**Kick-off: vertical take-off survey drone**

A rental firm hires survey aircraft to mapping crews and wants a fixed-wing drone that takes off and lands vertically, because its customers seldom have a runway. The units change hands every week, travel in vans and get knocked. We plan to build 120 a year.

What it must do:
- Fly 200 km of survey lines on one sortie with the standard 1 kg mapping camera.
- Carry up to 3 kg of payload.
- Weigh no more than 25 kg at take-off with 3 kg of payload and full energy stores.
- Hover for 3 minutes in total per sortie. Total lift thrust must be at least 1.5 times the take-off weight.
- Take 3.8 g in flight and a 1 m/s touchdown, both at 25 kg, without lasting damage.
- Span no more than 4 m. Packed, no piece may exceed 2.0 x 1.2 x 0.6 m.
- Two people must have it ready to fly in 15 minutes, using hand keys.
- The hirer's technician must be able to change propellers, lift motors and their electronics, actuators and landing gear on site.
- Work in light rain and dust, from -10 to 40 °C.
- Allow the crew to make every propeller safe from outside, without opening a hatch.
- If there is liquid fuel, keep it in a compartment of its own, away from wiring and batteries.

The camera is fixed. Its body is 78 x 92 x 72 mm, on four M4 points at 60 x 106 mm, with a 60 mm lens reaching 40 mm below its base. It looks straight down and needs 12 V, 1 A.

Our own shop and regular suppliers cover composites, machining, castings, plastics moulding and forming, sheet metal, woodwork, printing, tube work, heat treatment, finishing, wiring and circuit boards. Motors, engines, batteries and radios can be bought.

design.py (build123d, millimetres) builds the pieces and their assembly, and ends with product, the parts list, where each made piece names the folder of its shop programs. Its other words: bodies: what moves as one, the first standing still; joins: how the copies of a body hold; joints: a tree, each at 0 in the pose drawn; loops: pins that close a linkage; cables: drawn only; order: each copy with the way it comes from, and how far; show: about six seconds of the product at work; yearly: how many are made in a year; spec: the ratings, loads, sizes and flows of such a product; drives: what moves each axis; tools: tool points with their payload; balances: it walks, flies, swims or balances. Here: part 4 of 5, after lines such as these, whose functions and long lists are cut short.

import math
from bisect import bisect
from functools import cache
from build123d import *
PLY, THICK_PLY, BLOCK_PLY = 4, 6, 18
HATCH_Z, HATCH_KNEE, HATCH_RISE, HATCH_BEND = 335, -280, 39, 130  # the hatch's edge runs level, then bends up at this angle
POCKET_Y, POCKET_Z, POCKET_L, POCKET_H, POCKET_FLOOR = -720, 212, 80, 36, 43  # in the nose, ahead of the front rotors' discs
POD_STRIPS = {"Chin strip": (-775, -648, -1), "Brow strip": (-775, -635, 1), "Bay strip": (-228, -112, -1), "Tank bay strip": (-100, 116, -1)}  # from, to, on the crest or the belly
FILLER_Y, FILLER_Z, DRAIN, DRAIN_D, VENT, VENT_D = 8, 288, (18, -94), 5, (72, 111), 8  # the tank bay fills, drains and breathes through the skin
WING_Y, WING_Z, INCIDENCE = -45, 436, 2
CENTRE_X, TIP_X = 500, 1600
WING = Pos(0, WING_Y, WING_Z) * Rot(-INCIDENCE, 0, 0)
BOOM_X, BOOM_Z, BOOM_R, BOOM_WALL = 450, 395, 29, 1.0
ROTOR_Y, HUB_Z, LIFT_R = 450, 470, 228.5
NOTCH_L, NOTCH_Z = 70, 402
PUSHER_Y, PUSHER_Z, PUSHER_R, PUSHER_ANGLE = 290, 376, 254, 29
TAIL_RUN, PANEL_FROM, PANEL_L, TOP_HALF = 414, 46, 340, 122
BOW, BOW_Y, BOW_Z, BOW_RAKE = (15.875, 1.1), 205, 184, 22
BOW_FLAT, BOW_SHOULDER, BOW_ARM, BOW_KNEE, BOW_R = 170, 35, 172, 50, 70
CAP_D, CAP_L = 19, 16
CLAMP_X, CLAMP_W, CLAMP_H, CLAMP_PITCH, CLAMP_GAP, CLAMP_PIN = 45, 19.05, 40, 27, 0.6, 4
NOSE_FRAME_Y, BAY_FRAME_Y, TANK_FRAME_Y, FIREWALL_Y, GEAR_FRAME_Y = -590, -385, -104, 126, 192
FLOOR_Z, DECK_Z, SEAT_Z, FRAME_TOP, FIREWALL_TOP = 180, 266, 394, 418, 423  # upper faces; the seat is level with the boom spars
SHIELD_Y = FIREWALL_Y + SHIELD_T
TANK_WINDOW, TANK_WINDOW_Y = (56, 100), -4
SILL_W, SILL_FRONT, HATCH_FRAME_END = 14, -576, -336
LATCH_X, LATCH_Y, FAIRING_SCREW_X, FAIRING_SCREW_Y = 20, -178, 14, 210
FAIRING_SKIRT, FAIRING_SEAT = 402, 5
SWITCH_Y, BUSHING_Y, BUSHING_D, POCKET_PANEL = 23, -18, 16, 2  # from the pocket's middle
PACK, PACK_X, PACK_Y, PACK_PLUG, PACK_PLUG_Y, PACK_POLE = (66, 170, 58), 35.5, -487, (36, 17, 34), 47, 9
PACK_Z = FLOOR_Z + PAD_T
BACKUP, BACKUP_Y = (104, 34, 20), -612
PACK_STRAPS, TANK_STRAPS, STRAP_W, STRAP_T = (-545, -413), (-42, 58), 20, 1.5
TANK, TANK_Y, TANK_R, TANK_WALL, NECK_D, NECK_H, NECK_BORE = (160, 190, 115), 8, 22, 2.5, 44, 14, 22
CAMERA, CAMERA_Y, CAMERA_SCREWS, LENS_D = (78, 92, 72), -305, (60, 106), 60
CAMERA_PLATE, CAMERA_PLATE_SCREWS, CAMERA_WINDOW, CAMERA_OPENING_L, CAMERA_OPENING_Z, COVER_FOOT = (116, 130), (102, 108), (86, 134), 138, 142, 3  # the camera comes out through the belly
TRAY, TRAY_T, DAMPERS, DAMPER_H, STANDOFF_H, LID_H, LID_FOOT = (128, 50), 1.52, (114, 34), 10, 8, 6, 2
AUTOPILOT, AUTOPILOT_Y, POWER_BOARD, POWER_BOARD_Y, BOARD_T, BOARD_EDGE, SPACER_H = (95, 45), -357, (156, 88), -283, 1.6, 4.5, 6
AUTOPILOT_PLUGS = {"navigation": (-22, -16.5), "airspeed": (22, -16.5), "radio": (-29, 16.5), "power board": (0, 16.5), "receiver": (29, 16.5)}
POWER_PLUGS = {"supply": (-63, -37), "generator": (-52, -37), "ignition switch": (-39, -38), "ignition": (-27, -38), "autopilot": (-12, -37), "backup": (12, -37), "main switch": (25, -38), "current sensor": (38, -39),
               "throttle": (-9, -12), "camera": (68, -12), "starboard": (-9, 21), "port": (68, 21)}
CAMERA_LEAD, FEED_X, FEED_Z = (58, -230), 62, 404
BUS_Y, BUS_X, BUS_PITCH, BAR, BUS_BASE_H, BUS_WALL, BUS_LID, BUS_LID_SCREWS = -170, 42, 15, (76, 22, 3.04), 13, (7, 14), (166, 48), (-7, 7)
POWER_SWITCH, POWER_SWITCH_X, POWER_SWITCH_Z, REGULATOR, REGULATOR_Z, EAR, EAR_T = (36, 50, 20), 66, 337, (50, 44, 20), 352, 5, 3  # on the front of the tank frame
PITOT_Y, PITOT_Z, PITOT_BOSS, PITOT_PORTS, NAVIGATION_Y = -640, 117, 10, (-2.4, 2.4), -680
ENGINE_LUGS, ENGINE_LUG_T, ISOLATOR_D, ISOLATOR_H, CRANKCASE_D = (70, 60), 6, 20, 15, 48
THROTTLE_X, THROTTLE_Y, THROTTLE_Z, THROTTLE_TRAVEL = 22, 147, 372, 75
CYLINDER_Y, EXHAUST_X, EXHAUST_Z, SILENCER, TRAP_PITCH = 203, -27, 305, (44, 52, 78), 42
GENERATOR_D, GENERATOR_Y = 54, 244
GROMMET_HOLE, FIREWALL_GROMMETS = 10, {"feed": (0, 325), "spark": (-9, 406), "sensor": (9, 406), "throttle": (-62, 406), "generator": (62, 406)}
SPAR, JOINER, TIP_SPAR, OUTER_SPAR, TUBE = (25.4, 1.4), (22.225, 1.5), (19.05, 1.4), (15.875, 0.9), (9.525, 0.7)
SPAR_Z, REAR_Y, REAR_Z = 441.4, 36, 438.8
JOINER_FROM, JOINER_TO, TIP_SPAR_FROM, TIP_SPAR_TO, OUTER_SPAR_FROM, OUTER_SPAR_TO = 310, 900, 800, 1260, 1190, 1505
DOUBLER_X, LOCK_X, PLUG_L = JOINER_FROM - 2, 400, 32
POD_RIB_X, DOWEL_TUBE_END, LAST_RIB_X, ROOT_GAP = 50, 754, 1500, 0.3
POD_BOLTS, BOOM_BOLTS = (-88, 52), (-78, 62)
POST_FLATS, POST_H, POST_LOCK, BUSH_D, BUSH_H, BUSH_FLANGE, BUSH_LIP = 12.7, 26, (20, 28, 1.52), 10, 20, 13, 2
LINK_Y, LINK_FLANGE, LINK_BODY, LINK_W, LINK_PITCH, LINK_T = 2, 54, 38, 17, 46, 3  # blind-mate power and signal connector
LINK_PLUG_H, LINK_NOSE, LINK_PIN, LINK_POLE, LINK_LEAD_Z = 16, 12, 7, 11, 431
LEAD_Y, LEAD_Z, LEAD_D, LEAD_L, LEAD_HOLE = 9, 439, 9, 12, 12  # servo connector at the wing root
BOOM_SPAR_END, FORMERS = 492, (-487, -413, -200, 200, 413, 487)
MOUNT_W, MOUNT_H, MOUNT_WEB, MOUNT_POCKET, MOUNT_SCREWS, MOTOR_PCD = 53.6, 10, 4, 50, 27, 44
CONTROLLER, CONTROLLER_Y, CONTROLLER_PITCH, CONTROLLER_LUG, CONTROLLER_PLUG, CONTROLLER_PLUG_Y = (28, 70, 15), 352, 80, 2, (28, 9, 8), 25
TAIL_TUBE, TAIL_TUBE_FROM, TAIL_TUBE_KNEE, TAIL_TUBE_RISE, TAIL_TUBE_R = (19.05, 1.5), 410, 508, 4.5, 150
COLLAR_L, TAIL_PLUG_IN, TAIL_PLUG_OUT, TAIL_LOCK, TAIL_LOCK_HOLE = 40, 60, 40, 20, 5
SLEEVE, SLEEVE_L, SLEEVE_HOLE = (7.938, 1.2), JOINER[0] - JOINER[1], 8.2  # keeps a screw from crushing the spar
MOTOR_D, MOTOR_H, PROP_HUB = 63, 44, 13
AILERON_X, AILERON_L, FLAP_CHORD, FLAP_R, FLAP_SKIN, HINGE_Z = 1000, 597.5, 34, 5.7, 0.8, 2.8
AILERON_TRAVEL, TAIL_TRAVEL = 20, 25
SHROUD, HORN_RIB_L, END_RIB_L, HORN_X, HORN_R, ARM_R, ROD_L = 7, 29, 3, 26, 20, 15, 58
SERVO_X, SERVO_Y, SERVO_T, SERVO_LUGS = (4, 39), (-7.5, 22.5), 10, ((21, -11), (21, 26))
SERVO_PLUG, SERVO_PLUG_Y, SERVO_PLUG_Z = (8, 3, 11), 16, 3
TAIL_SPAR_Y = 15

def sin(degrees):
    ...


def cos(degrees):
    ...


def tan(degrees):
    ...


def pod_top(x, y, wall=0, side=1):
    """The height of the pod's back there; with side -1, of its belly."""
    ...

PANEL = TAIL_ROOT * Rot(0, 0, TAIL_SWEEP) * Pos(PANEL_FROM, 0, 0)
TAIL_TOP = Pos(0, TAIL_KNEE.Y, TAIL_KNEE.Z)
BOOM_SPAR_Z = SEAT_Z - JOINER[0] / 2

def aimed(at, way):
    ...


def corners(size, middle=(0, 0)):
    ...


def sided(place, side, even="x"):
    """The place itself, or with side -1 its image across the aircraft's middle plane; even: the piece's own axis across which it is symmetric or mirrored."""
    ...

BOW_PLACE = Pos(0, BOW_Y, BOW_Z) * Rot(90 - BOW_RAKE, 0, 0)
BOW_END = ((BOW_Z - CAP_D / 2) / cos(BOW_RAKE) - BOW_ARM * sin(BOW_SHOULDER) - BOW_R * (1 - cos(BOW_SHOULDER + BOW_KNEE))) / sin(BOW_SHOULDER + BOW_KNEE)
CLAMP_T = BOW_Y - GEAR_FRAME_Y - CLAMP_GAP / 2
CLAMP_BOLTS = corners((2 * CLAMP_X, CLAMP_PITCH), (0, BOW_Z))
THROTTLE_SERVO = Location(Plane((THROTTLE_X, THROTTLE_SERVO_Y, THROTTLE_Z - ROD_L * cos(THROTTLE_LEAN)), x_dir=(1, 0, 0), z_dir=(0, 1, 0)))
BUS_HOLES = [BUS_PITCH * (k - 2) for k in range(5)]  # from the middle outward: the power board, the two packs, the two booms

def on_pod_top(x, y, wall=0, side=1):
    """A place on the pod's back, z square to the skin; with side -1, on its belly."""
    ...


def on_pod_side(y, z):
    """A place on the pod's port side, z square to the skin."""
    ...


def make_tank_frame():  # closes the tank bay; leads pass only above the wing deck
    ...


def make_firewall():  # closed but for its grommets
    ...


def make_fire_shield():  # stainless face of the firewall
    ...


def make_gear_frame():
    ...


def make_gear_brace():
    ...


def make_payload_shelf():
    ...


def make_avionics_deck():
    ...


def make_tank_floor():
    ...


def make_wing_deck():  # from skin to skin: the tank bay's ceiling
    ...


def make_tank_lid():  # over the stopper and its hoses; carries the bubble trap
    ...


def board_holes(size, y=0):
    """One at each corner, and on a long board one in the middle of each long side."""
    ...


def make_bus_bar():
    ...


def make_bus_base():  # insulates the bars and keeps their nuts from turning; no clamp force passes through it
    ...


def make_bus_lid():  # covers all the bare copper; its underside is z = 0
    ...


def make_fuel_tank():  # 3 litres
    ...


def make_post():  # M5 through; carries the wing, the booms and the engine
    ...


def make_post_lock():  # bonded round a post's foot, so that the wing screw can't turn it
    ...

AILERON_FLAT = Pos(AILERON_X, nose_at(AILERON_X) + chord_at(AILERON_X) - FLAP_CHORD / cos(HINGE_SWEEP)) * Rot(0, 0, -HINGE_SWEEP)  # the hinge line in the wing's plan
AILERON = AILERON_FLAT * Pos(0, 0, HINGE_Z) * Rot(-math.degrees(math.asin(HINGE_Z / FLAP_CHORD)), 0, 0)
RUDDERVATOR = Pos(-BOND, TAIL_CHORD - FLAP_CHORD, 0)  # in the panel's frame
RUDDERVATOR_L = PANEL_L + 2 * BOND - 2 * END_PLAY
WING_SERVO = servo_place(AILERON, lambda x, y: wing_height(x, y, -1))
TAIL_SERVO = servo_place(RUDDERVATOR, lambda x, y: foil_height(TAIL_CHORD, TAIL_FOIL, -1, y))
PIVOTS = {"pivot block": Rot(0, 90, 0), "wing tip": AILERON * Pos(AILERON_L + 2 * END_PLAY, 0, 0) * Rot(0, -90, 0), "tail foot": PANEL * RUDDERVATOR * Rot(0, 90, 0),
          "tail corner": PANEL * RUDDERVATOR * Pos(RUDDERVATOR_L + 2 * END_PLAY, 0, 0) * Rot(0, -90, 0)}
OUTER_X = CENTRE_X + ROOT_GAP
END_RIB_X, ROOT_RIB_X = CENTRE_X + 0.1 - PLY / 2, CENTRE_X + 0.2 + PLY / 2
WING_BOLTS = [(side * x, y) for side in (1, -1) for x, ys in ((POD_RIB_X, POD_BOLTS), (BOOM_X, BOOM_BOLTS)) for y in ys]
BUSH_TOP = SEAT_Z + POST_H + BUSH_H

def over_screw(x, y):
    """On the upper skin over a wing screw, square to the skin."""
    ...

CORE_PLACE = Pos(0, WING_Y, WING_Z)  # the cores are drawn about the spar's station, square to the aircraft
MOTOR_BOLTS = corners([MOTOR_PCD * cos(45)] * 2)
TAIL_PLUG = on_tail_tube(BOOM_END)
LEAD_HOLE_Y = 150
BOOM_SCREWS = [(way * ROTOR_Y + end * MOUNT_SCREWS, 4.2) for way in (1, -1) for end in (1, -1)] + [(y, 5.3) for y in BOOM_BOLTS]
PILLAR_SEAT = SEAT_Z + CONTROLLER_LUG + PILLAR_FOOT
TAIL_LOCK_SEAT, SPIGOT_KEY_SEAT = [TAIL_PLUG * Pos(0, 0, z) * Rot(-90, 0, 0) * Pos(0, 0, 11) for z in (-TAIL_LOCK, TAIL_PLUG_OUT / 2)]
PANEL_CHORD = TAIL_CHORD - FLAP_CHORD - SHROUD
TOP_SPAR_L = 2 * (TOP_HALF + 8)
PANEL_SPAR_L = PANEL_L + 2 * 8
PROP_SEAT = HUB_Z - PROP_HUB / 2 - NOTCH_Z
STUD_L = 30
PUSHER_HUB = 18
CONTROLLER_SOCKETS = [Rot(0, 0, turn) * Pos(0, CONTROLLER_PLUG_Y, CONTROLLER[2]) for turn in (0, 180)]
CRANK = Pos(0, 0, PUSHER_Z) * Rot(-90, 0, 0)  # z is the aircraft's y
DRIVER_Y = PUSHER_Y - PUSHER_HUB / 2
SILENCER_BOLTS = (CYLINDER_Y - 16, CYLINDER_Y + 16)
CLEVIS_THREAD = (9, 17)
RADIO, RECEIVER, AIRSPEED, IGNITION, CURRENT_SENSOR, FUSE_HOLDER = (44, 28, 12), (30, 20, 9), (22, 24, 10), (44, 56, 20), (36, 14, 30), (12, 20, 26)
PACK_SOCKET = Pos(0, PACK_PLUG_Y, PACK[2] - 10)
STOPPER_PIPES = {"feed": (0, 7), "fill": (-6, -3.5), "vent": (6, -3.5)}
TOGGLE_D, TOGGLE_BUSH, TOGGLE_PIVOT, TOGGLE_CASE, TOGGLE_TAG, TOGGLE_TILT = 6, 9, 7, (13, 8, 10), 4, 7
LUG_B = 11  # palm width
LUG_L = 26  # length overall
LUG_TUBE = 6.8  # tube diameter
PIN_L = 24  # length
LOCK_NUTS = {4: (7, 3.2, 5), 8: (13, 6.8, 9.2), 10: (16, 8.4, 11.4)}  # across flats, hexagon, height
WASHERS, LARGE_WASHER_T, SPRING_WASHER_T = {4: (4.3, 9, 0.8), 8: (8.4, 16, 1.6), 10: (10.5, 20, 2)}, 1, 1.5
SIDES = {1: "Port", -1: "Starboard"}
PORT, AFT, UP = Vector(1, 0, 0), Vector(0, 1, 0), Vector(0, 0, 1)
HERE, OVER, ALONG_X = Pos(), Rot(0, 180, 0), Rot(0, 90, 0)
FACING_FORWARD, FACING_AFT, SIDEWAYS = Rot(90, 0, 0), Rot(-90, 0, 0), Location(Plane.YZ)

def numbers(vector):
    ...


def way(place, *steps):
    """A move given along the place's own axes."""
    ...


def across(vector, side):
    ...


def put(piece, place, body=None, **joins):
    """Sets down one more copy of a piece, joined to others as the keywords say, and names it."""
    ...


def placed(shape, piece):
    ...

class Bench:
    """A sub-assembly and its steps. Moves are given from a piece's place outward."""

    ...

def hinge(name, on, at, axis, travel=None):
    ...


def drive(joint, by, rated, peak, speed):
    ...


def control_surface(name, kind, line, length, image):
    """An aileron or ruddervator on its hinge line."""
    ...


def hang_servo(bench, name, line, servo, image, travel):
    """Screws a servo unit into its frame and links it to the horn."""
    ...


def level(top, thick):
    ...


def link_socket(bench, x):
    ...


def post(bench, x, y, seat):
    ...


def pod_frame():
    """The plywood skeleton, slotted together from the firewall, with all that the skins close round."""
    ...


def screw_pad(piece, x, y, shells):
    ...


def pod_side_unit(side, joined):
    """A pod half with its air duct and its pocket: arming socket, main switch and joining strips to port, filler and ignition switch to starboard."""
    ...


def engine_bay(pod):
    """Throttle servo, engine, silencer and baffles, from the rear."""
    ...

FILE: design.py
def pod_unit():
    pod, frame, shells, strips = Bench("pod"), pod_frame(), [], []
    pod.take(frame)
    engine_bay(pod)
    for side in SIDES:
        half = pod_side_unit(side, [*frame.ribs, frame.keels[side], *shells, *strips])
        pod.take(half, PORT * side * 150)
        shells.append(half.shell)
        if side > 0:
            pod.socket, strips = half.bushing, half.strips
    pod.fit("Cooling scoop", HERE, UP * -50, glue=shells)
    pod.seat("Saddle seal", Pos(0, FIREWALL_Y - THICK_PLY / 2, FIREWALL_TOP), glue=[frame.firewall])
    pod.take(screw_pad("Latch bracket", LATCH_X, LATCH_Y, shells), UP * -10, AFT * -100, UP * 60)

    legs = Bench("rear legs")
    bow = legs.fit("Rear bow", BOW_PLACE)
    for side in SIDES:
        saddle = Pos(side * CLAMP_X, BOW_Y, BOW_Z)
        halves = [legs.fit("Bow clamp", saddle * Rot(0, 0, 180), AFT * -30), legs.fit("Bow clamp", saddle, AFT * 30)]
        legs.seat("Spring pin", saddle * FACING_AFT * Pos(0, 0, PIN_L / 2), press=halves)
        legs.fit("Leg cap", sided(LEG_END, side), across(way(LEG_END, 0, 0, -30), side), press=[bow])
    pod.take(legs, AFT * 140)
    for x, z in CLAMP_BOLTS:
        pod.seat("Cap screw M5x35", Pos(x, BOW_Y + CLAMP_GAP / 2 + CLAMP_T, z) * FACING_AFT, 60)

    for piece, place in (("Data radio", RADIO_AT), ("Pilot receiver", RECEIVER_AT), ("Current sensor", SENSOR_AT), ("Fuse holder", FUSE_AT)):
        pod.seat(piece, place, 190, glue=[frame.deck])
    for x, y in board_holes(POWER_BOARD, POWER_BOARD_Y):
        pod.seat("Board spacer", Pos(x, y, DECK_Z), 200)
    pod.seat("Power board", Pos(0, POWER_BOARD_Y, POWER_BOARD_Z), 200)
    for x, y in board_holes(POWER_BOARD, POWER_BOARD_Y):
        pod.seat("Tapping screw 2.9x13", Pos(x, y, POWER_BOARD_Z + BOARD_T), 200)
    for x, y in corners(DAMPERS, (0, AUTOPILOT_Y)):
        pod.seat("Tray damper", Pos(x, y, DECK_Z), 200)
    avionics = Bench("avionics")
    tray = avionics.fit("Avionics tray", Pos(0, AUTOPILOT_Y, TRAY_Z + TRAY_T / 2))
    for x, y in board_holes(AUTOPILOT, AUTOPILOT_Y):
        avionics.fit("Standoff", Pos(x, y, TRAY_Z), UP * -20, press=[tray])
    avionics.seat("Autopilot board", Pos(0, AUTOPILOT_Y, BOARD_Z))
    avionics.seat("Autopilot lid", Pos(0, AUTOPILOT_Y, BOARD_Z + BOARD_T))
    for x, y in board_holes(AUTOPILOT, AUTOPILOT_Y):
        avionics.seat("Button screw M3x8", Pos(x, y, BOARD_Z + BOARD_T + LID_FOOT))
    pod.take(avionics, UP * 180)
    for x, y in corners(DAMPERS, (0, AUTOPILOT_Y)):
        pod.seat("Lock nut M4", Pos(x, y, TRAY_Z + TRAY_T), 180)

    payload, underside = Bench("payload"), FLOOR_Z - 2 * PLY
    payload.fit("Camera plate", Pos(0, CAMERA_Y, underside + PLY / 2))
    for x, y in corners(CAMERA_SCREWS, (0, CAMERA_Y)):
        payload.seat("Camera damper", Pos(x, y, underside + PLY))
        payload.seat("Lock nut M4", Pos(x, y, underside) * OVER)
    payload.seat("Mapping camera", CAMERA_AT, 80)
    for x, y in corners(CAMERA_SCREWS):
        payload.seat("Lock nut M4", CAMERA_AT * Pos(x, y, 3), 100)
    pod.take(payload, UP * -150)
    pod.fit("Camera cover", HERE, UP * -70)
    for x, y in corners(CAMERA_PLATE_SCREWS, (0, CAMERA_Y)):
        pod.seat("Button screw M4x12", Pos(x, y, underside - COVER_FOOT) * OVER, 70)
    pod.floor, pod.shelf = frame.floor, frame.shelf
    return pod


def rib_place(x):
    return Pos(x, WING_Y, WING_Z) * SIDEWAYS


def centre_wing():
    wing, ribs = Bench("centre wing"), []
    spar = wing.fit("Centre spar", Pos(0, WING_Y, SPAR_Z))
    wing.fit("Spar doubler", Pos(0, WING_Y, SPAR_Z), PORT * (CENTRE_X + DOUBLER_X + 20), glue=[spar])
    for side in SIDES:
        for piece, x in (("Pod rib", POD_RIB_X), ("Boom rib", BOOM_X), ("Centre end rib", END_RIB_X)):
            ribs.append(wing.fit(piece, rib_place(side * x), PORT * side * (CENTRE_X + 30 - x), glue=[spar]))
            if x in (POD_RIB_X, BOOM_X):
                for y in POD_BOLTS if x == POD_RIB_X else BOOM_BOLTS:
                    wing.seat("Wing bush", Pos(side * x, y, SEAT_Z + POST_H), glue=ribs[-1:])
                wing.fit("Link plug", Pos(side * x, LINK_Y, SEAT_Z + POST_H), UP * -40, glue=ribs[-1:])
    rear = wing.seat("Rear spar", Pos(-CENTRE_X, REAR_Y, REAR_Z) * ALONG_X, 2 * CENTRE_X + 20, glue=ribs)
    ribs += [wing.fit(piece, CORE_PLACE, UP * -60, glue=[spar, rear]) for piece in ("Middle core", "Port centre core", "Starboard centre core")]
    lower = wing.fit("Centre lower skin", WING, UP * -60, glue=ribs)
    wing.upper = wing.fit("Centre upper skin", WING, UP * 60, glue=[lower, *ribs])
    return wing

def outer_wing(side):
    name, line, out = SIDES[side], WING * AILERON, PORT * side
    wing, flap, along = Bench(f"{name.lower()} wing"), f"{name.lower()} aileron", across(line.x_axis.direction, side)
    joiner = wing.fit("Wing joiner", sided(Pos(JOINER_FROM, WING_Y, SPAR_Z), side, "y"))
    wing.fit("Joiner plug", Pos(side * LOCK_X, WING_Y, SPAR_Z), out * (JOINER_FROM - LOCK_X - PLUG_L), glue=[joiner])
    ribs = [wing.fit("Root rib", rib_place(side * ROOT_RIB_X), out * (JOINER_TO + 20 - ROOT_RIB_X), glue=[joiner])]
    tube = wing.seat("Dowel tube", sided(Pos(OUTER_X, REAR_Y, REAR_Z) * ALONG_X, side), 300, glue=ribs)
    wing.fit("Wing dowel", sided(Pos(OUTER_X - DOWEL_L / 2, REAR_Y, REAR_Z) * ALONG_X, side), out * -50, glue=[tube])  # cures while plugged into the centre wing
    root = sided(Pos(ROOT_RIB_X - PLY / 2, LEAD_Y, LEAD_Z) * ALONG_X, side)
    plug = wing.seat("Lead plug", root, glue=ribs)
    wing.fit("Lead socket", root, out * -30, press=[plug])  # drawn out of the centre wing on its slack lead, and plugged by hand
    inner = wing.fit("Tip spar", sided(Pos(TIP_SPAR_FROM, WING_Y, SPAR_Z), side, "y"), out * 120, glue=[joiner])
    outer = wing.fit("Outer spar", sided(Pos(OUTER_SPAR_FROM, WING_Y, SPAR_Z), side, "y"), out * 90, glue=[inner])
    ribs.append(wing.fit("Fifth rib", rib_place(side * LAST_RIB_X), out * 30, glue=[outer]))
    ribs.append(wing.fit(f"{name} outer core", CORE_PLACE, UP * -60, glue=[joiner, inner, outer, tube]))
    lower = wing.fit(f"{name} lower skin", WING, UP * -60, glue=ribs)
    ribs.append(wing.fit("Aileron web", sided(WING * AILERON_FLAT * Pos(0, -SHROUD - PLY / 2, 0) * FACING_FORWARD, side, "z"), Vector(0, 10, 50), glue=[lower]))
    wing.fit(f"{name} wing servo frame", sided(WING * WING_SERVO, side), UP * 50, glue=[lower])
    bearer = wing.fit(f"{name} pivot block", sided(line, side), UP * 50, glue=[lower])
    wing.seat("Pivot bush", sided(line * PIVOTS["pivot block"], side), 20, press=[bearer])
    upper = wing.fit(f"{name} upper skin", WING, UP * 60, glue=[lower, *ribs])
    wing.take(control_surface(flap, "Aileron", line, AILERON_L, side), along * 10, AFT * 60)
    tip = Bench(f"{name.lower()} tip")
    shell = tip.fit(f"{name} wing tip", WING, glue=[lower, upper])
    tip.seat("Pivot bush", sided(WING * PIVOTS["wing tip"], side), 20, press=[shell])
    wing.take(tip, along * 40)
    hang_servo(wing, flap, line, WING * WING_SERVO, side, AILERON_TRAVEL)
    return wing


ENDS = {-1: "front", 1: "rear"}
BOOM_STRIPS = (("Long boom strip", (-306, 306), -1), ("Short boom strip", (-142, -8, 134), -1), ("Short boom strip", (-253, 253), 1))  # where each lies, under the seam or over it; the pylon laps the rest


def rotor_name(side, end):
    return f"{ENDS[end]} {SIDES[side].lower()} rotor"


def boom_unit(side):
    boom, at, under = Bench(f"{SIDES[side].lower()} boom"), Pos(side * BOOM_X, 0, 0), SEAT_Z - JOINER[1] - SLEEVE_L
    spar = boom.fit("Boom spar", at * Pos(0, 0, BOOM_SPAR_Z) * Rot(0, 0, 90))
    formers = [boom.fit("Boom former", at * Pos(0, y, BOOM_Z) * FACING_FORWARD, AFT * math.copysign(BOOM_SPAR_END + 20 - abs(y), y), glue=[spar]) for y in sorted(FORMERS, key=abs)]
    root, start = Bench(f"{SIDES[side].lower()} tail tube"), at * Pos(0, TAIL_TUBE_FROM, BOOM_SPAR_Z) * FACING_AFT
    tube = root.fit("Tail tube", at, glue=[spar])
    root.fit("Tail doubler", start, AFT * -110, glue=[tube])
    for corner in (start * Rot(0, 0, turn) for turn in range(0, 360, 90)):
        root.fit("Tube wedge", corner, way(corner, 20, 20, 0), glue=[tube, spar])
    boom.take(root, AFT * 110)
    formers += [boom.fit(piece, at, way(TAIL_PLUG, 0, 0, travel), glue=[tube]) for piece, travel in (("Cone joiner", 420), ("Tail collar", 60))]
    for y, _ in BOOM_SCREWS:
        if y < TAIL_TUBE_FROM:
            boom.fit("Crush sleeve", at * Pos(0, y, under), UP * -40)
    boom.seat("Spar grommet", at * Pos(0, LEAD_HOLE_Y, SEAT_Z))
    for end in ENDS:
        boom.seat("Motor mount", at * Pos(0, end * ROTOR_Y, NOTCH_Z))
        for step in (1, -1):
            face = at * Pos(0, end * ROTOR_Y + step * MOUNT_SCREWS, under) * OVER
            boom.seat("Washer M4", face)
            boom.seat("Button screw M4x30", face * Pos(0, 0, WASHERS[4][2]))
    for y in BOOM_BOLTS:
        post(boom, side * BOOM_X, y, spar)
        boom.seat("Button screw M5x35", at * Pos(0, y, under) * OVER)
    link_socket(boom, side * BOOM_X)
    first = Bench(f"{SIDES[side].lower()} boom's first half")
    halves = [first.fit("Port boom half", at, glue=formers)]
    strips = [first.fit(piece, at * Pos(0, y, BOOM_Z) * (FACING_FORWARD if up > 0 else FACING_AFT), UP * -6 * up, PORT * -40, glue=halves) for piece, ys, up in BOOM_STRIPS for y in ys]
    boom.take(first, PORT * 60)
    halves.append(boom.fit("Starboard boom half", at, PORT * -60, glue=formers + halves + strips))
    boom.fit("Pylon", at, UP * 60, glue=halves)
    for end in ENDS:
        name, base = rotor_name(side, end), at * Pos(0, end * ROTOR_Y, NOTCH_Z)
        motor = boom.bring([put("Lift motor stator", base), put("Lift motor bell", base, name)], UP * 50)
        for x, y in MOTOR_BOLTS:
            boom.seat("Cap screw M4x10", base * Pos(x, y, -MOUNT_WEB) * OVER)
        seat = at * Pos(0, end * CONTROLLER_Y, SEAT_Z)
        controller = boom.seat("Speed controller", seat)
        for piece, socket in zip(("Phase plug", "Supply plug"), CONTROLLER_SOCKETS[::end]):
            boom.seat(piece, seat * socket, press=[controller])
        boom.seat("Controller cover", at * Pos(0, end * CONTROLLER_Y, 0) * Rot(0, 0, 90 - 90 * end))
        for step in (1, -1):
            boom.seat("Tapping screw 2.9", at * Pos(0, end * CONTROLLER_Y + step * CONTROLLER_PITCH / 2, PILLAR_SEAT))
        hinge(name, "airframe", base.position, UP * side * end)
        drive(name, motor, 1.7, 3.3, 9400 * 6)
    return boom


def tail_unit():
    tail, fittings = Bench("tail"), {}
    top_spar = tail.fit("Top spar", TAIL_TOP * Pos(-TOP_SPAR_L / 2, TAIL_SPAR_Y, 0) * ALONG_X)
    line, middle = PANEL * RUDDERVATOR, PANEL * Pos(PANEL_L / 2, 0, 0)
    for side, name in SIDES.items():
        image, flap = -side, f"{name.lower()} ruddervator"
        down, out = across(way(PANEL, -40, 0, 0), image), across(way(PANEL, 0, 0, 40), image)
        corner = fittings[side] = tail.fit(f"{name} tail corner", HERE, PORT * side * 40, glue=[top_spar])
        tail.seat("Pivot bush", sided(PIVOTS["tail corner"], image), 20, press=[corner])
        spar = tail.fit("Tail spar", sided(PANEL * Pos((PANEL_L - PANEL_SPAR_L) / 2, TAIL_SPAR_Y, 0) * ALONG_X, image), down, glue=[corner])
        tail.take(control_surface(flap, "Ruddervator", line, RUDDERVATOR_L, image), down)
        heel, plug = Bench(f"{name.lower()} tail foot"), Pos(side * BOOM_X, 0, 0) * TAIL_PLUG
        foot = heel.fit(f"{name} tail foot", HERE, glue=[spar])
        heel.seat("Pivot bush", sided(PIVOTS["tail foot"], image), 20, press=[foot])
        spigot = heel.fit("Tail spigot", plug, way(plug, 0, 0, -60), glue=[foot])
        heel.seat("Button screw M3x6", Pos(side * BOOM_X, 0, 0) * SPIGOT_KEY_SEAT)
        lead = heel.fit("Lead plug", plug * Pos(0, 0, -TAIL_PLUG_IN), way(plug, 0, 0, -30), glue=[spigot])
        heel.fit("Lead socket", plug * Pos(0, 0, -TAIL_PLUG_IN), way(plug, 0, 0, -30), press=[lead])  # drawn out of the boom on its slack lead, and plugged by hand
        tail.take(heel, down)
        inner = tail.fit(f"{name} tail inner skin", sided(middle, image), -out, glue=[corner, foot])
        tail.fit(f"{name} tail servo frame", sided(PANEL * TAIL_SERVO, image), out, glue=[inner])
        web = tail.fit("Tail web", sided(PANEL * Pos(0, PANEL_CHORD - PLY / 2, 0) * FACING_FORWARD, image, "z"), out, glue=[inner])
        tail.fit("Tail outer skin", sided(middle, image), out, glue=[corner, foot, inner, web])
        hang_servo(tail, flap, line, PANEL * TAIL_SERVO, image, TAIL_TRAVEL)
    lower = tail.fit("Tail top skin", TAIL_TOP * OVER, UP * -30, glue=fittings.values())
    tail.fit("Tail top skin", TAIL_TOP, UP * 30, glue=[lower, *fittings.values()])
    return tail


def aircraft():
    craft, pod = Bench("aircraft"), pod_unit()
    craft.take(pod)
    wing = centre_wing()
    craft.take(wing, UP * 80)
    for side in SIDES:
        for y in POD_BOLTS:
            craft.seat("Cap screw M5x30", Pos(side * POD_RIB_X, y, BUSH_TOP))
    for side in SIDES:
        craft.take(boom_unit(side), UP * -100)
        for y in BOOM_BOLTS:
            craft.seat("Cap screw M5x30", Pos(side * BOOM_X, y, BUSH_TOP))
        craft.take(outer_wing(side), PORT * side * (CENTRE_X - JOINER_FROM + 30))
        craft.seat("Button screw M5x20", Pos(side * LOCK_X, WING_Y, SPAR_Z - SPAR[0] / 2) * OVER)
    for x, y in WING_BOLTS:
        craft.seat("Blanking plug", WING * over_screw(x, y), press=[wing.upper])
    craft.take(tail_unit(), way(TAIL_PLUG, 0, 0, TAIL_PLUG_IN + LEAD_L + 30))
    for side in SIDES:
        craft.seat("Button screw M4x8", Pos(side * BOOM_X, 0, 0) * TAIL_LOCK_SEAT)
    craft.fit("Rear fairing", HERE, UP * 70)
    for side in SIDES:
        craft.seat("Button screw M4x12", on_pod_top(side * FAIRING_SCREW_X, FAIRING_SCREW_Y, -FAIRING_SEAT))

    backup = craft.fit("Backup battery", Pos(0, BACKUP_Y, FLOOR_Z), UP * 50, AFT * 110, UP * 180)
    craft.bring([put("Backup strap", Pos(0, BACKUP_Y, FLOOR_Z) * FACING_FORWARD, tie=[backup, pod.shelf])], in_place="wound")
    for side in SIDES:
        craft.fit("Battery pad", Pos(side * PACK_X, PACK_Y, FLOOR_Z), UP * 10, PORT * -side * PACK_X, UP * 220, glue=[pod.floor])
    packs = {side: craft.fit("Lift battery", Pos(side * PACK_X, PACK_Y, PACK_Z), UP * (PACK[2] + 4), PORT * -side * PACK_X, UP * 180) for side in SIDES}
    for side, pack in packs.items():
        craft.bring([put("Battery strap", Pos(side * PACK_X, y, FLOOR_Z) * FACING_FORWARD, tie=[pack, pod.floor]) for y in PACK_STRAPS], in_place="wound")
        craft.seat("Battery plug", Pos(side * PACK_X, PACK_Y, PACK_Z) * PACK_SOCKET, 180, press=[pack])  # this and the arming plug hold by their spring contacts
    lid = Bench("hatch")
    shell = lid.fit("Hatch", HERE)
    rim = lid.fit("Hatch frame", level(HATCH_Z + PLY, PLY), UP * -30, glue=[shell])
    lid.fit("Hatch tongue", Pos(0, SILL_FRONT, HATCH_Z), UP * -30, glue=[rim])
    craft.take(lid, Vector(0, 15, 15), UP * 120)
    for side in SIDES:
        craft.seat("Button screw M4x8", on_pod_top(side * LATCH_X, LATCH_Y))

    for side in SIDES:
        for end in ENDS:
            name, hub = rotor_name(side, end), Pos(side * BOOM_X, end * ROTOR_Y, HUB_Z)
            craft.seat("Anticlockwise propeller" if side * end > 0 else "Clockwise propeller", hub * Rot(0, 0, 90), body=name)
            craft.seat("Washer M8", hub * Pos(0, 0, PROP_HUB / 2), body=name)
            craft.seat("Lock nut M8", hub * Pos(0, 0, PROP_HUB / 2 + WASHERS[8][2]), body=name)
    craft.fit("Pusher propeller", Pos(0, PUSHER_Y, PUSHER_Z) * Rot(0, PUSHER_ANGLE, 0) * FACING_FORWARD, AFT * 50, body="pusher")
    craft.seat("Washer M10", CRANK * Pos(0, 0, DRIVER_Y + PUSHER_HUB), body="pusher")
    craft.seat("Lock nut M10", CRANK * Pos(0, 0, DRIVER_Y + PUSHER_HUB + WASHERS[10][2]), body="pusher")
    craft.seat("Arming plug", BUSHING_AT, press=[pod.socket])
    return craft


# Places of the equipment
PUSH_ROD_L, DOWEL_L = 36, 40
BAR_TOP, TRAY_Z = DECK_Z + BUS_BASE_H + BAR[2], DECK_Z + DAMPER_H
BOARD_Z, POWER_BOARD_Z = TRAY_Z + STANDOFF_H, DECK_Z + SPACER_H
BUS_SCREWS = [side * BUS_X + x for side in SIDES for x in BUS_HOLES]
IGNITION_AT, AIRSPEED_AT = Pos(0, 88, SEAT_Z), Pos(32, -645, FLOOR_Z)
RADIO_AT, RECEIVER_AT, SENSOR_AT, FUSE_AT = Pos(-56, -218, DECK_Z), Pos(-14, -218, DECK_Z), Pos(BUS_X - BUS_PITCH / 2, -203, DECK_Z), Pos(9, -208, DECK_Z)
CAMERA_AT, FILLER_AT = Pos(0, CAMERA_Y, FLOOR_Z - PLY + DAMPER_H), sided(on_pod_side(FILLER_Y, FILLER_Z), -1)
TRAP_AT = Pos(0, TANK_WINDOW_Y, SEAT_Z) * OVER  # under the tank lid
BUSHING_AT, SWITCH_AT = Pos(POCKET_FLOOR, POCKET_Y + BUSHING_Y, POCKET_Z) * ALONG_X, Pos(POCKET_FLOOR - POCKET_PANEL, POCKET_Y + SWITCH_Y, POCKET_Z) * ALONG_X
LEG_SLOPE = BOW_SHOULDER + BOW_KNEE
LEG_END = BOW_PLACE * aimed((BOW_FLAT / 2 + BOW_ARM * cos(BOW_SHOULDER) + BOW_R * sin(LEG_SLOPE) + BOW_END * cos(LEG_SLOPE), (CAP_D / 2 - BOW_Z) / cos(BOW_RAKE), 0), (-cos(LEG_SLOPE), sin(LEG_SLOPE), 0))

ORDER = aircraft().steps


# ---------------------------------------------------------------- cables and hoses

# Lift rail: two 12-cell packs in parallel, 44.4 V, 120 A hovering and 345 A at the motors' peak; each pack carries half on its own 8 AWG pair, and both plus leads pass the 400 A current sensor.
#   From the bus bars one 8 AWG pair a side runs through two blind-mate connectors into the boom, its plus through a power switch that trips on overload and opens when the arming plug is pulled.
#   12 AWG pairs feed the 100 A controllers, and three 14 AWG phases each motor.
# Board supply: the generator's regulator gives 52 V 2 A while the engine runs, which is above the packs, so the cruise takes nothing from them. Behind a diode, the bus bars stand by through a 5 A fuse.
# Servo rails: port, starboard and engine each have a fused 7.4 V 5 A converter. A side's loom carries its rail, with the autopilot's pulses, to the aileron servo, the tail servo and two controllers' inputs.
#   The 6.6 V backup pack, always below the converters, stands by behind a fuse and a diode on each rail; the autopilot reads its voltage. The main switch carries no load: closed, it turns all rails off.
# Engine rail: the throttle servo, and the ignition's 0.8 A through the ignition switch and a transistor that opens without power. Its lead brings back speed and head temperature.
# Avionics rail: 5 V 2 A, from the payload rail or the backup pack, for the autopilot, with a lead each to the satellite receiver, air data sensor, data radio, pilot's receiver and current sensor.
# Payload rail: 12 V 1 A for the camera, with its trigger.
# Grey leads and looms, and the red leads of the switches, are sheathed: supply, return and signals lie in one jacket. None enters the tank bay.
CABLES = []
RED, BLACK, GREY, HOSE = "red rubber", "black rubber", "grey rubber", "yellow rubber"
MAIN_D, BRANCH_D, PHASE_D, LOOM_D, CORD_D, WIRE_D, FUEL_D = 6, 4.2, 3.5, 4, 3.2, 2.5, 5  # 8, 12 and 14 AWG; loom; servo or switch lead; thin lead; fuel hose


def cable(d, finish, *points, side=1):
    """A run through these corners, each rounded to a little over three diameters; with side -1, its mirror image."""
    points = [across(Vector(point), side) for point in points]
    legs = [(b - a).normalized() for a, b in zip(points, points[1:])]
    through = [(points[0], legs[0])]
    for corner, before, after in zip(points[1:], legs, legs[1:]):
        short = max(3.2 * d * tan(before.get_angle(after) / 2), 2)
        through += [(corner - before * short, before), (corner + after * short, after)]
    through.append((points[-1], legs[-1]))
    CABLES.append({"d": d, "finish": finish, "through": [["airframe", [round(value, 2) for value in at], numbers(heading)] for at, heading in through]})


def riser(name, z):
    """The two points of a lead that rises from a board's plug to z."""
    (x, y), middle, board = (AUTOPILOT_PLUGS[name], AUTOPILOT_Y, BOARD_Z) if name in AUTOPILOT_PLUGS else (POWER_PLUGS[name], POWER_BOARD_Y, POWER_BOARD_Z)
    return (x, middle + y, board + BOARD_T), (x, middle + y, z)


def lift_wiring():
    """From the packs through the bus bars and the power switches to the wing."""
    lug_z, reach, top, plug_y = BAR_TOP + LUG_TUBE / 2, LUG_L - LUG_B / 2 - 4, PACK_Z + PACK_SOCKET.position.Z + PACK_PLUG[2], PACK_Y + PACK_PLUG_Y
    tap, inner, outer, near, far = [BUS_X + x for x in BUS_HOLES]
    wall, below, above = TANK_FRAME_Y - PLY - POWER_SWITCH[2] / 2, POWER_SWITCH_Z - POWER_SWITCH[1] / 2, POWER_SWITCH_Z + POWER_SWITCH[1] / 2
    for side, finish in ((1, RED), (-1, BLACK)):
        for pole, lane, z in ((PACK_POLE + PACK_X, outer, 327), (PACK_POLE - PACK_X, inner, 323.5 + 3.5 * side)):
            cable(MAIN_D, finish, (pole, plug_y, top), (pole, plug_y, z), (lane, -396, z), (lane, -262, z), (lane, -220, lug_z), (lane, BUS_Y - reach, lug_z), side=side)
    cable(MAIN_D, RED, (far, BUS_Y + reach, lug_z), (far, wall, lug_z), (far, wall, below))
    cable(MAIN_D, RED, (near, BUS_Y + reach, lug_z), (near, -130, lug_z), (-POWER_SWITCH_X, wall, lug_z), (-POWER_SWITCH_X, wall, below))
    for side, start in ((1, -near), (-1, far)):
        for finish, x, socket_x, run in ((RED, FEED_X + 8, POD_RIB_X + 3.4, [(FEED_X + 8, wall, above), (FEED_X + 8, wall, FEED_Z)]),
                                         (BLACK, FEED_X, POD_RIB_X - 3.4, [(start, BUS_Y + reach, lug_z), (start, -133, lug_z), (FEED_X, -133, FEED_Z)])):
            cable(MAIN_D, finish, *run, (x, -74, FEED_Z), (socket_x, -32, FEED_Z), (socket_x, LINK_Y - LINK_BODY / 2, FEED_Z), side=side)
        plug = [across(Vector(point), side) for point in riser(SIDES[side].lower(), 303)] + [(FEED_X + 17, -255, 303)] * (side < 0)
        cable(LOOM_D, GREY, *plug, (FEED_X + 17, -142, 312), (FEED_X + 17, -142, FEED_Z), (FEED_X + 17, LINK_Y, FEED_Z), (POD_RIB_X + LINK_W / 2, LINK_Y, FEED_Z), side=side)
    fuse, arming, case = FUSE_AT.position, (BUSHING_AT * Pos(0, 0, -20)).position, POWER_SWITCH_X - POWER_SWITCH[0] / 2
    cable(WIRE_D, RED, (tap, BUS_Y - reach, lug_z), (tap, fuse.Y + FUSE_HOLDER[1] / 2, lug_z))
    for finish, run, shift in ((RED, [(tap, fuse.Y - FUSE_HOLDER[1] / 2, lug_z), (tap, -230, lug_z)], 2), (BLACK, [(-tap, BUS_Y - reach, lug_z), (-tap, -226, lug_z)], -2)):
        cable(WIRE_D, finish, *run, *[Vector(point) + (shift, -shift, 0) for point in ((-56, -250, 296), (-63, -290, 308))], *[Vector(point) + PORT * shift for point in riser("supply", 308)[::-1]])
    cable(CORD_D, RED, arming, (6, arming.Y, arming.Z), (6, arming.Y, 236), (42, -600, 284), (84, -540, 306), (88, -440, 318), (62, -396, 322), (62, -170, 322), (POWER_SWITCH_X, -146, POWER_SWITCH_Z), (POWER_SWITCH_X, wall - POWER_SWITCH[2] / 2, POWER_SWITCH_Z))
    cable(CORD_D, RED, (case, wall + 4, below + 6), (-case, wall + 4, below + 6))


def avionics_wiring():
    switch, sensor = (SWITCH_AT * Pos(0, 0, -TOGGLE_CASE[2] - TOGGLE_TAG / 2)).position, SENSOR_AT.position + (14, 0, CURRENT_SENSOR[2])
    cable(3.5, GREY, *riser("power board", 306), *riser("autopilot", 306)[::-1])
    to_nose = [(72, -344, 304), (72, -396, 306), (90, -440, 304), (88, -540, 292), (48, -600, 268), (12, switch.Y, 236), (12, switch.Y, switch.Z), switch]
    cable(CORD_D, RED, *riser("main switch", 304), *to_nose)
    cable(CORD_D, RED, *riser("ignition switch", 304), *[across(Vector(point), -1) for point in to_nose])
    cable(WIRE_D, GREY, *riser("current sensor", 310), (54, -290, 310), (sensor.X, sensor.Y, 310), sensor)
    cable(WIRE_D, GREY, *riser("radio", 313), (-72, -332, 313), (-72, RADIO_AT.position.Y, 310), (-72, RADIO_AT.position.Y, DECK_Z + RADIO[2]))
    cable(WIRE_D, GREY, *riser("receiver", 314), (16, -290, 314), (-3, RECEIVER_AT.position.Y, 302), (-3, RECEIVER_AT.position.Y, DECK_Z + RECEIVER[2]))
    cable(WIRE_D, GREY, *riser("camera", 298), (CAMERA_LEAD[0], -278, 298), (*CAMERA_LEAD, 298), (*CAMERA_LEAD, 196), (20, -190, 196), (20, -190, 235), (20, CAMERA_Y + CAMERA[1] / 2, 235))  # slack, to lower the camera
    cable(WIRE_D, GREY, *riser("navigation", 302), (-30, -400, 302), (-80, -440, 292), (-80, -540, 280), (-50, -600, 240), (-10, NAVIGATION_Y, 215), (-10, NAVIGATION_Y, FLOOR_Z + 15))
    cable(WIRE_D, GREY, *riser("airspeed", 302), (30, -400, 302), (80, -440, 292), (80, -540, 280), (50, -600, 240), (38, -650, 212), (38, -650, FLOOR_Z + AIRSPEED[2]))
    cable(LOOM_D, GREY, *riser("backup", 310), (12, -398, 310), (-70, -412, 310), (-70, -540, 284), (-26, BACKUP_Y - 13, 240), (-26, BACKUP_Y - 13, FLOOR_Z + BACKUP[2]))
    for y in (PITOT_Y + port for port in PITOT_PORTS):  # total and static pressure
        cable(LOOM_D, "clear", (0, y, FLOOR_Z + 6), (0, y, 206), (28, y, 206), (28, y, FLOOR_Z + AIRSPEED[2]))


def engine_wiring():
    rear, side, wall, lane = IGNITION_AT.position.Y + IGNITION[1] / 2, IGNITION[0] / 2, TANK_FRAME_Y - PLY - REGULATOR[2] / 2, TANK_WINDOW[0] / 2 + 9.5
    (feed_x, feed_z), (spark_x, z), (sensor_x, _), (servo_x, _), (generator_x, _) = FIREWALL_GROMMETS.values()
    cable(CORD_D, GREY, *riser("throttle", 309), (-2, -280, 309), (-2, -143, 309), (-2, -143, z), (-2, -98, z), (-lane, -64, z + 1), (-lane, 68, z + 1), (servo_x, 100, z), (servo_x, 139, z), (servo_x, 137, 310),
          *servo_lead(THROTTLE_SERVO))
    cable(3, GREY, *riser("ignition", 313), (-16, -290, 313), (-16, -200, 313), (-9, -143, 313), (-9, -143, 402), (-9, -98, 402), (-lane, -66, 401), (-lane, 84, 401), (-side, 84, 401))
    cable(CORD_D, GREY, *riser("generator", 313), (-52, -200, 313), (-16, -160, 308), (-16, wall - 4, 308), (-16, wall - 4, REGULATOR_Z - REGULATOR[1] / 2))
    cable(CORD_D, GREY, (8, wall, REGULATOR_Z + REGULATOR[1] / 2), (8, wall, FEED_Z), (8, -98, FEED_Z), (lane, -64, FEED_Z), (lane, 68, FEED_Z), (generator_x, 100, z), (generator_x, 140, z), (56, 150, 384), (30, 182, PUSHER_Z),
          (30, 222, PUSHER_Z), (21, 236, PUSHER_Z), (21, GENERATOR_Y, PUSHER_Z))
    cable(5, BLACK, (spark_x, rear, z), (spark_x, 146, z), (-23, 152, 388), (-22, 152, 246), (-3, CYLINDER_Y - 8.5, 246))  # to the spark plug
    cable(WIRE_D, GREY, (sensor_x, rear, z), (sensor_x, 140, z), (0, 180, z), (0, 236, z - 2), (0, 238, PUSHER_Z + 17))  # Hall sensor and head temperature
    pipe, trap, valve = FLOOR_Z + TANK[2] + NECK_H + 12, (TRAP_AT * Pos(0, 0, 17)).position, (FILLER_AT * Pos(0, 0, -19)).position
    (feed, fill, vent), over = [(x, TANK_Y + y) for x, y in STOPPER_PIPES.values()], pipe + 23
    cable(FUEL_D, HOSE, (*feed, pipe), (*feed, over), (feed[0], 56, over), (feed[0], 56, trap.Z), trap + AFT * 23)  # this and the next have slack, to lift out the lid with the trap
    # From the firewall to the carburettor this hose wears a fire sleeve of silicone-coated glass fibre, clamped at both ends
    cable(FUEL_D, HOSE, trap + PORT * 16, (46, trap.Y, trap.Z), (46, 52, 350), (feed_x, 96, feed_z), (feed_x, SHIELD_Y + 20, feed_z), (feed_x, SHIELD_Y + 20, THROTTLE_Z - 15))
    cable(FUEL_D, HOSE, valve, valve + PORT * 16.5, (valve.X + 16.5, valve.Y, over), (*fill, over), (*fill, pipe))
    cable(FUEL_D, HOSE, (*vent, pipe), (*vent, over), (84, 30, over - 8), (94, 80, 320), (*VENT, 260), (*VENT, pod_top(*VENT, side=-1) - 8))  # vents overboard


def servo_lead(servo, slack=False):
    """The end of a lead at a servo's plug; with slack, a bight that lets the servo out of its bay."""
    face = SERVO_X[0] + 5 - SERVO_PLUG[2]
    run = [(-37, SERVO_PLUG_Y - 3), (-37, -14), (-15, -14), (-15, SERVO_PLUG_Y)] if slack else [(-22, SERVO_PLUG_Y)]
    return [(servo * Pos(x, y, SERVO_PLUG_Z)).position for x, y in (*run, (face, SERVO_PLUG_Y))]


def wing_wiring(side):
    start, end, z = POD_RIB_X + LINK_W / 2, BOOM_X - LINK_W / 2, LINK_LEAD_Z
    for d, finish, y in ((MAIN_D, RED, LINK_Y - 8), (MAIN_D, BLACK, LINK_Y), (LOOM_D, GREY, LINK_Y + 8)):
        cable(d, finish, (start, y, z), (end, y, z), side=side)
    cable(CORD_D, GREY, (end + LINK_W, 14, z - 1), (490, 14, z - 1), (490, -24, z + 2), (466, -24, z + 5), (466, LEAD_Y, LEAD_Z), (ROOT_RIB_X - PLY / 2 - LEAD_L, LEAD_Y, LEAD_Z), side=side)  # a turn of slack
    cable(CORD_D, GREY, (OUTER_X + LEAD_L, LEAD_Y, LEAD_Z), (AILERON_X - 50, LEAD_Y, LEAD_Z), *servo_lead(WING * WING_SERVO, True), side=side)
    plug = Pos(-BOOM_X, 0, 0) * TAIL_PLUG
    cable(CORD_D, GREY, *[(plug * Pos(0, 0, z)).position for z in (LEAD_L - TAIL_PLUG_IN, 96)], *servo_lead(PANEL * TAIL_SERVO), side=side)


def boom_wiring(middle):
    z, high, reach = SEAT_Z + 10, SEAT_Z + CONTROLLER[2] + CONTROLLER_PLUG[2] / 2, CONTROLLER_PLUG_Y + CONTROLLER_PLUG[1] / 2
    for end in ENDS:
        face, supply, phases = LINK_Y + end * LINK_BODY / 2, end * (CONTROLLER_Y - reach), end * (CONTROLLER_Y + reach)
        for d, finish, leave, beside, enter in ((BRANCH_D, RED, 4.6, 15, 11.3), (BRANCH_D, BLACK, 0, 10, 6.9), (WIRE_D, GREY, -5, -15, -8)):
            cable(d, finish, (middle + leave, face, z), (middle + leave, face + end * 6, z), (middle + beside, face + end * 30, z), (middle + beside, end * 220, z), (middle + enter, supply - end * 25, high), (middle + enter, supply, high))
        for x in (-10.5, -6.5, 6.5):
            cable(PHASE_D, BLACK, (middle + x, phases, high), (middle + x, phases + end * 9, high), (middle + x, phases + end * 22, NOTCH_Z + 3.5), (middle + x, end * (ROTOR_Y - math.sqrt(27**2 - x**2)), NOTCH_Z + 3.5))
    face, inside = LINK_Y + LINK_BODY / 2, BOOM_SPAR_Z
    socket = [(Pos(middle, 0, 0) * TAIL_PLUG * Pos(0, 0, -TAIL_PLUG_IN - LEAD_L - back)).position for back in (40, 0)]
    run = [(-4, face, z + 7), (-4, face + 6, z + 7), (-10, face + 30, z + 3), (-10, 132, z + 3), (11, 132, z + 6), (11, 82, z + 9), (-11, 82, z + 10), (-8, 115, z + 11), (0, LEAD_HOLE_Y, z + 10),  # a turn of slack
           (0, LEAD_HOLE_Y, inside), (-3.75, 220, inside), (-3.75, TAIL_TUBE_KNEE, inside)]
    cable(CORD_D, GREY, *[(middle + x, y, height) for x, y, height in run], *socket)


lift_wiring()
avionics_wiring()
engine_wiring()
for wing_side in SIDES:
    wing_wiring(wing_side)
    boom_wiring(wing_side * BOOM_X)


# ---------------------------------------------------------------- parts list

def either(*names):
    return [f"{side} {name}" for name in names for side in SIDES.values()]


ALLOY = "aluminium 6061-T6"
MADE = {  # all paint and varnish is two-pack polyurethane, which bears petrol
    ("PC", "white paint"): [*either("pod half", "boom half", "upper skin", "lower skin", "tail inner skin"), "Hatch", "Centre upper skin", "Centre lower skin", "Aileron skin", "Ruddervator skin", "Tail top skin", "Tail outer skin"],
    ("PC", "clear"): ["Short boom strip", "Long boom strip"],
    ("PA12", "white paint"): [*either("wing tip", "tail foot", "tail corner", "pivot block"), "Pylon", "Rear fairing", "Cooling scoop", "Camera cover", "Controller cover", "End rib", "Right-hand horn rib", "Left-hand horn rib", "Right-hand servo cover", "Left-hand servo cover"],
    ("PA12", "black plastic"): [*either("side pocket", "air duct"), "Nose foot", "Bus base", "Bus lid", "Autopilot lid"],
    ("PA12", "white plastic"): [*either("wing servo frame", "tail servo frame"), "Hatch tongue", "Latch bracket", "Fairing block", "Tail collar", "Cone joiner", "Tube wedge"],
    ("foam", "white foam"): ["Middle core", *either("centre core", "outer core")],  # rigid, 30 kg/m3
    ("plywood", "plywood"): ["Nose frame", "Bay frame", "Tank frame", "Firewall", "Gear frame", "Gear brace", "Nose shelf", "Battery floor", "Payload shelf", "Avionics deck", "Tank floor", "Wing deck", "Hatch sill",
                             "Hatch frame", *POD_STRIPS, "Keel", "Camera plate", "Pod rib", "Boom rib", "Centre end rib", "Root rib", "Fifth rib"],
    ("plywood", "white paint"): ["Boom former", "Aileron web", "Tail web"],
    (ALLOY, "aluminium"): ["Centre spar", "Rear spar", "Spar doubler", "Wing joiner", "Joiner plug", "Tip spar", "Outer spar", "Dowel tube", "Aileron tube", "Ruddervator tube", "Boom spar", "Tail tube", "Tail spar", "Top spar", "Post", "Wing bush",
                           "Tail spigot", "Tail doubler", "Crush sleeve", "Strut socket"],
    (ALLOY, "black anodised aluminium"): ["Motor mount", "Bow clamp"],
    ("aluminium 7075-T6", "black paint"): ["Nose strut"],
    ("stainless steel 304", "stainless steel"): ["Fire shield"],
    ("alloy steel 42CrMo4", "black paint"): ["Rear bow"],
    ("aluminium 5052-H32", "aluminium"): ["Avionics tray", *either("baffle"), "Tank lid", "Post lock"],
    ("copper", "tin"): ["Bus bar"],
    ("HDPE", "white plastic"): ["Fuel tank"],
    ("FR4", "green plastic"): ["Autopilot board", "Power board"],
}
STANDARD = {
    **{f"Cap screw {size}": f"ISO4762 {size}" for size in ("M2x6", "M4x10", "M4x45", "M5x16", "M5x30", "M5x35")},
    **{f"Button screw {size}": f"ISO7380 {size}" for size in ("M3x6", "M3x8", "M4x8", "M4x12", "M4x30", "M5x20", "M5x35", "M6x16")},
    **{f"Lock nut M{d}": f"ISO10511 M{d}" for d in LOCK_NUTS}, **{f"Washer M{d}": f"ISO7089 M{d}" for d in WASHERS},
    "Countersunk screw M4x16": "ISO10642 M4x16", "Tapping screw 2.2": "TAPPING 2.2x6.5", "Tapping screw 2.9": "TAPPING 2.9x9.5", "Threaded rod": "ROD M3x36", "Jam nut": "ISO4035 M3", "Pivot pin": "ISO2338 3x20",
    "Wing dowel": "ISO2338 8x40", "Heat-set insert M4": "INSERT M4x6", "Nut M6": "ISO4032 M6", "Tapping screw 2.9x13": "TAPPING 2.9x13", "Standoff": "STANDOFF M3x8",
}
PITCHES = {2: 0.4, 3: 0.5, 4: 0.7, 5: 0.8, 6: 0.75, 8: 1.25, 10: 1.5, 16: 1}


def thread(male, d, start, end):
    return {"male": male, "d": d, "pitch": PITCHES[d], "from": list(start), "to": list(end)}


def unit(name, material, finish, grams, *threads):
    return {"bought": name, "material": material, "finish": finish, "grams": grams, **({"threads": list(threads)} if threads else {})}


def studs(d, height):
    return thread(True, d, (0, 0, -10), (0, 0, 0)), thread(True, d, (0, 0, height + 10), (0, 0, height))


MOTOR = "brushless outrunner motor 63 x 44, 250 rpm/V, 44.4 V, 3.3 kW, two ball bearings"
ENGINE = "two-stroke petrol motor (model aircraft engine) 35 cc, 2.6 kW, with carburettor, air filter, Hall sensor and 100 W generator"
TOGGLE = "miniature toggle switch, bush M6 x 0.75, on-off, 5 A 30 V"
SERVO = "digital wing servo 30 x 10 x 35, 7.4 V, 1.6 N m, metal gears 300:1, ball-raced output"
BUSHING_THREAD = thread(True, BUSHING_D, (0, 0, -20), (0, 0, 0))
BOUGHT = {
    "Lift motor stator": unit(MOTOR, "aluminium", "dark grey paint", 250, *[thread(False, 4, (x, y, 0), (x, y, 6.5)) for x, y in MOTOR_BOLTS]),
    "Lift motor bell": unit(MOTOR, "aluminium", "black anodised aluminium", 270, thread(True, 8, (0, 0, PROP_SEAT + STUD_L), (0, 0, PROP_SEAT + 8))),
    "Clockwise propeller": unit("propeller 18 x 6.5, clockwise, carbon", "carbon fibre", "white paint", 55),
    "Anticlockwise propeller": unit("propeller 18 x 6.5, anticlockwise, carbon", "carbon fibre", "white paint", 55),
    "Pusher propeller": unit("pusher propeller 20 x 8, carbon", "carbon fibre", "white paint", 110),
    "Speed controller": unit("brushless speed controller 52 V 100 A with brake, potted", "aluminium", "black anodised aluminium", 95),
    "Engine crankcase": unit(ENGINE, "aluminium", "aluminium", 720, *[thread(False, 5, (EXHAUST_X, y, EXHAUST_Z), (EXHAUST_X + 9, y, EXHAUST_Z)) for y in SILENCER_BOLTS]),
    "Engine crankshaft": unit(ENGINE, "steel", "steel", 180, thread(True, 10, (0, DRIVER_Y + PUSHER_HUB + 17, PUSHER_Z), (0, DRIVER_Y + 10, PUSHER_Z))),
    "Carburettor": unit(ENGINE, "aluminium", "aluminium", 70),
    "Throttle lever": unit(ENGINE, "brass", "brass", 5),
    "Generator stator": unit(ENGINE, "steel", "copper", 110),
    "Generator rotor": unit(ENGINE, "steel", "black paint", 90),

    "Generator regulator": unit("rectifier and regulator for the generator, 52 V 2 A, potted", "aluminium", "black anodised aluminium", 110),
    "Silencer": unit("silencer for a 35 cc two-stroke", "aluminium", "aluminium", 110),
    "Ignition unit": unit("electronic ignition unit 7.4 V 0.8 A with speed output", "aluminium", "aluminium", 120),
    "Engine isolator": unit("rubber buffer mount 20 x 15 M5, two studs 10 mm", "steel", "black rubber", 14, *studs(5, ISOLATOR_H)),  # this and the next two are rubber or gel between steel studs
    "Camera damper": unit("soft rubber buffer mount 10 x 10 M4, 14 N/mm, two studs 10 mm", "steel", "black rubber", 4, *studs(4, DAMPER_H)),  # 38 Hz under the camera
    "Tray damper": unit("silicone gel mount 10 x 10 M4, 0.6 N/mm, two studs 10 mm", "steel", "grey rubber", 3, *studs(4, DAMPER_H)),  # 30 Hz under the autopilot; rotors and engine run at 100 to 160
    "Servo case": unit(SERVO, "aluminium", "black anodised aluminium", 26),
    "Servo output": unit(SERVO, "aluminium", "aluminium", 2),
    "Servo plug": unit("keyed servo plug, 3 poles, 3 A", "PA6", "black plastic", 0.5),
    "Phase plug": unit("keyed motor plug, 3 poles, 60 A, 100 A peak", "PA6", "yellow plastic", 8),
    "Supply plug": unit("keyed controller plug, 2 poles, 60 A, 100 A peak, and 2 signal contacts", "PA6", "black plastic", 8),
    "Clevis": unit("clevis M3 with M2 pin hole, aluminium", "aluminium", "aluminium", 1, thread(False, 3, (0, CLEVIS_THREAD[1], 0), (0, CLEVIS_THREAD[0], 0)), thread(False, 2, (-1.2, 0, 0), (-3, 0, 0))),
    "Pivot bush": unit("flanged plain bush 3 x 4.5 x 9, flange 7.5, plastic", "acetal (POM)", "white plastic", 0.1),
    "Link socket": unit("blind-mate socket, floating by 0.5, two 7 mm pins for 100 A, 200 A peak, and 8 signal contacts", "PBT-GF30", "black plastic", 32),
    "Link plug": unit("blind-mate plug, two 7 mm contacts for 100 A, 200 A peak, and 8 signal contacts", "PBT-GF30", "black plastic", 26),
    "Lead socket": unit("round keyed servo socket, 3 poles, 5 A", "PBT-GF30", "black plastic", 2),
    "Lead plug": unit("round keyed servo plug, 3 poles, 5 A", "PBT-GF30", "black plastic", 2),
    "Lift battery": unit("hard-case lithium-ion battery pack 44.4 V 5 Ah 45C with protection, thermistor and a 2-pole socket", "ABS", "blue plastic", 1350),
    "Backup battery": unit("hard-case lithium iron phosphate battery pack 6.6 V 2.1 Ah 10C with protection and thermistor", "ABS", "blue plastic", 130),
    "Battery plug": unit("keyed anti-spark battery plug, two 8 mm contacts, 110 A, 250 A peak", "PA6", "yellow plastic", 28),
    "Switch body": unit(TOGGLE, "PA6", "black plastic", 3.4, thread(True, TOGGLE_D, (0, 0, TOGGLE_BUSH), (0, 0, 0.5))),
    "Switch lever": unit(TOGGLE, "brass", "black paint", 0.9),
    "Spar grommet": {**unit("push-in rubber grommet for a 10 mm hole, 10 x 7, 1.5 mm panel", "rubber", "black rubber", 0.7), "flexible": True},
    "Frame grommet": unit("top-hat rubber grommet for a 10 mm hole, bore 6, 8 long", "rubber NBR", "black rubber", 1),
    "Large washer": unit("large washer ISO7093 M5, 15 x 1", "mild steel", "zinc steel", 1.2),
    "Spring pin": unit("slotted spring pin ISO 8752 4 x 24, heavy duty, 11.24 kN", "spring steel", "oiled spring steel", 1.411),
    "Arming socket": unit("keyed panel socket M16 x 1, 4 poles, 2 A", "PA6", "black plastic", 14, BUSHING_THREAD),
    "Arming plug": unit("keyed shorting plug with push-pull latch, 4 poles, 2 A", "PA6", "black plastic", 10),
    "Filler valve": unit("fuel filler valve M16 x 1", "aluminium", "black anodised aluminium", 12, BUSHING_THREAD),
    "Panel nut": unit("panel nut M16 x 1", "aluminium", "aluminium", 1.5, thread(False, BUSHING_D, (0, 0, 0), (0, 0, 4))),
    "Switch nut": unit("panel nut M6 x 0.75", "brass", "black paint", 0.5, thread(False, TOGGLE_D, (0, 0, 0), (0, 0, 2))),
    "Current sensor": unit("Hall current sensor 400 A, 5 V, with window", "PBT-GF30", "black plastic", 35),
    "Power switch": unit("solid-state power switch 60 V 100 A, 200 A peak, with pre-charge, overload trip and enable loop, potted", "aluminium", "black anodised aluminium", 75),
    "Fuse holder": unit("covered in-line holder with mini blade fuse 5 A 58 V", "PA6", "black plastic", 6),
    "Spring washer M6": unit("conical spring washer DIN 6796 M6, 14 x 1.5", "spring steel", "zinc steel", 1.4),
    "Board spacer": unit("plastic spacer 6 x 3.2 x 6", "PA6", "white plastic", 0.2),
    "Ring terminal": unit("bare ring terminal 10 mm2, M6", "copper, tinned", "tin", 3.6),
    "Data radio": unit("data radio 900 MHz, 5 V 0.8 A, with aerial", "aluminium", "aluminium", 25),
    "Pilot receiver": unit("radio control receiver 2.4 GHz, 5 V 0.1 A", "ABS", "black plastic", 10),
    "Navigation unit": unit("satellite receiver with compass, 5 V 0.2 A", "ABS", "black plastic", 35),
    "Airspeed sensor": unit("air data sensor for airspeed and static pressure, 5 V 0.01 A", "ABS", "black plastic", 8),
    "Pitot probe": unit("pitot-static probe 6 mm", "aluminium", "aluminium", 10),
    "Mapping camera": unit("mapping camera 42 megapixel, 12 V 1 A", "aluminium", "black anodised aluminium", 1000),
    "Tank stopper": unit("expanding petrol tank stopper 22 with clamp screw, feed, fill and vent pipes, pick-up hose and clunk", "rubber NBR", "black rubber", 35),
    "Bubble trap": unit("bubble trap with felt fuel filter, 30 ml", "PA6", "white plastic", 25),
    "Battery strap": unit("hook and loop strap 20 wide, 320 long", "fabric", "black fabric", 6),
    "Backup strap": unit("hook and loop strap 20 wide, 300 long", "fabric", "black fabric", 6),
    "Tank strap": unit("hook and loop strap 20 wide, 700 long", "fabric", "black fabric", 12),
    "Battery pad": unit("self-adhesive anti-slip foam pad 66 x 170 x 2", "foam", "black foam", 3),
    "Foot pad": unit("microcellular polyurethane buffer pad 44 x 10", "rubber", "black rubber", 8),
    "Saddle seal": unit("self-adhesive silicone sponge strip 6 x 5, 132 long", "foam", "black foam", 1),
    "Blanking plug": unit("rubber blanking plug for a 9.5 mm hole", "rubber", "#b4b4b8 plastic", 0.3),
    "Leg cap": unit("rubber tube cap 16", "rubber", "black rubber", 4),
    "Panel insert M4": unit("flanged bond-in insert M4", "steel", "zinc steel", 1, thread(False, 4, (0, 0, 1), (0, 0, -3.5))),
    "Panel insert M5": unit("flanged bond-in insert M5", "steel", "zinc steel", 2, thread(False, 5, (0, 0, 1), (0, 0, -5))),
}
PIECES = {**{name: {"folder": name.lower().replace(" ", "_").replace("-", "_"), "material": material, "finish": finish} for (material, finish), names in MADE.items() for name in names},
          **{name: {"bought": size} for name, size in STANDARD.items()}, **BOUGHT}

if __name__ == "__main__":
    assembly = Compound(children=[
        *placed(make_firewall(), "Firewall"),  # Firewall
        *placed(make_fire_shield(), "Fire shield"),  # Fire shield
        *placed(make_gear_brace(), "Gear brace"),  # Gear brace
        *placed(make_gear_frame(), "Gear frame"),  # Gear frame
        *placed(make_tank_floor(), "Tank floor"),  # Tank floor
        *placed(make_fuel_tank(), "Fuel tank"),  # Fuel tank
        *placed(make_wing_deck(), "Wing deck"),  # Wing deck
        *placed(make_post(), "Post"),  # Post
        *placed(make_post_lock(), "Post lock"),  # Post lock
        *placed(make_tank_lid(), "Tank lid"),  # Tank lid
        *placed(make_tank_frame(), "Tank frame"),  # Tank frame
        *placed(make_payload_shelf(), "Payload shelf"),  # Payload shelf
        *placed(make_avionics_deck(), "Avionics deck"),  # Avionics deck
        *placed(make_bus_base(), "Bus base"),  # Bus base
        *placed(make_bus_bar(), "Bus bar"),  # Bus bar
        *placed(make_bus_lid(), "Bus lid"),  # Bus lid
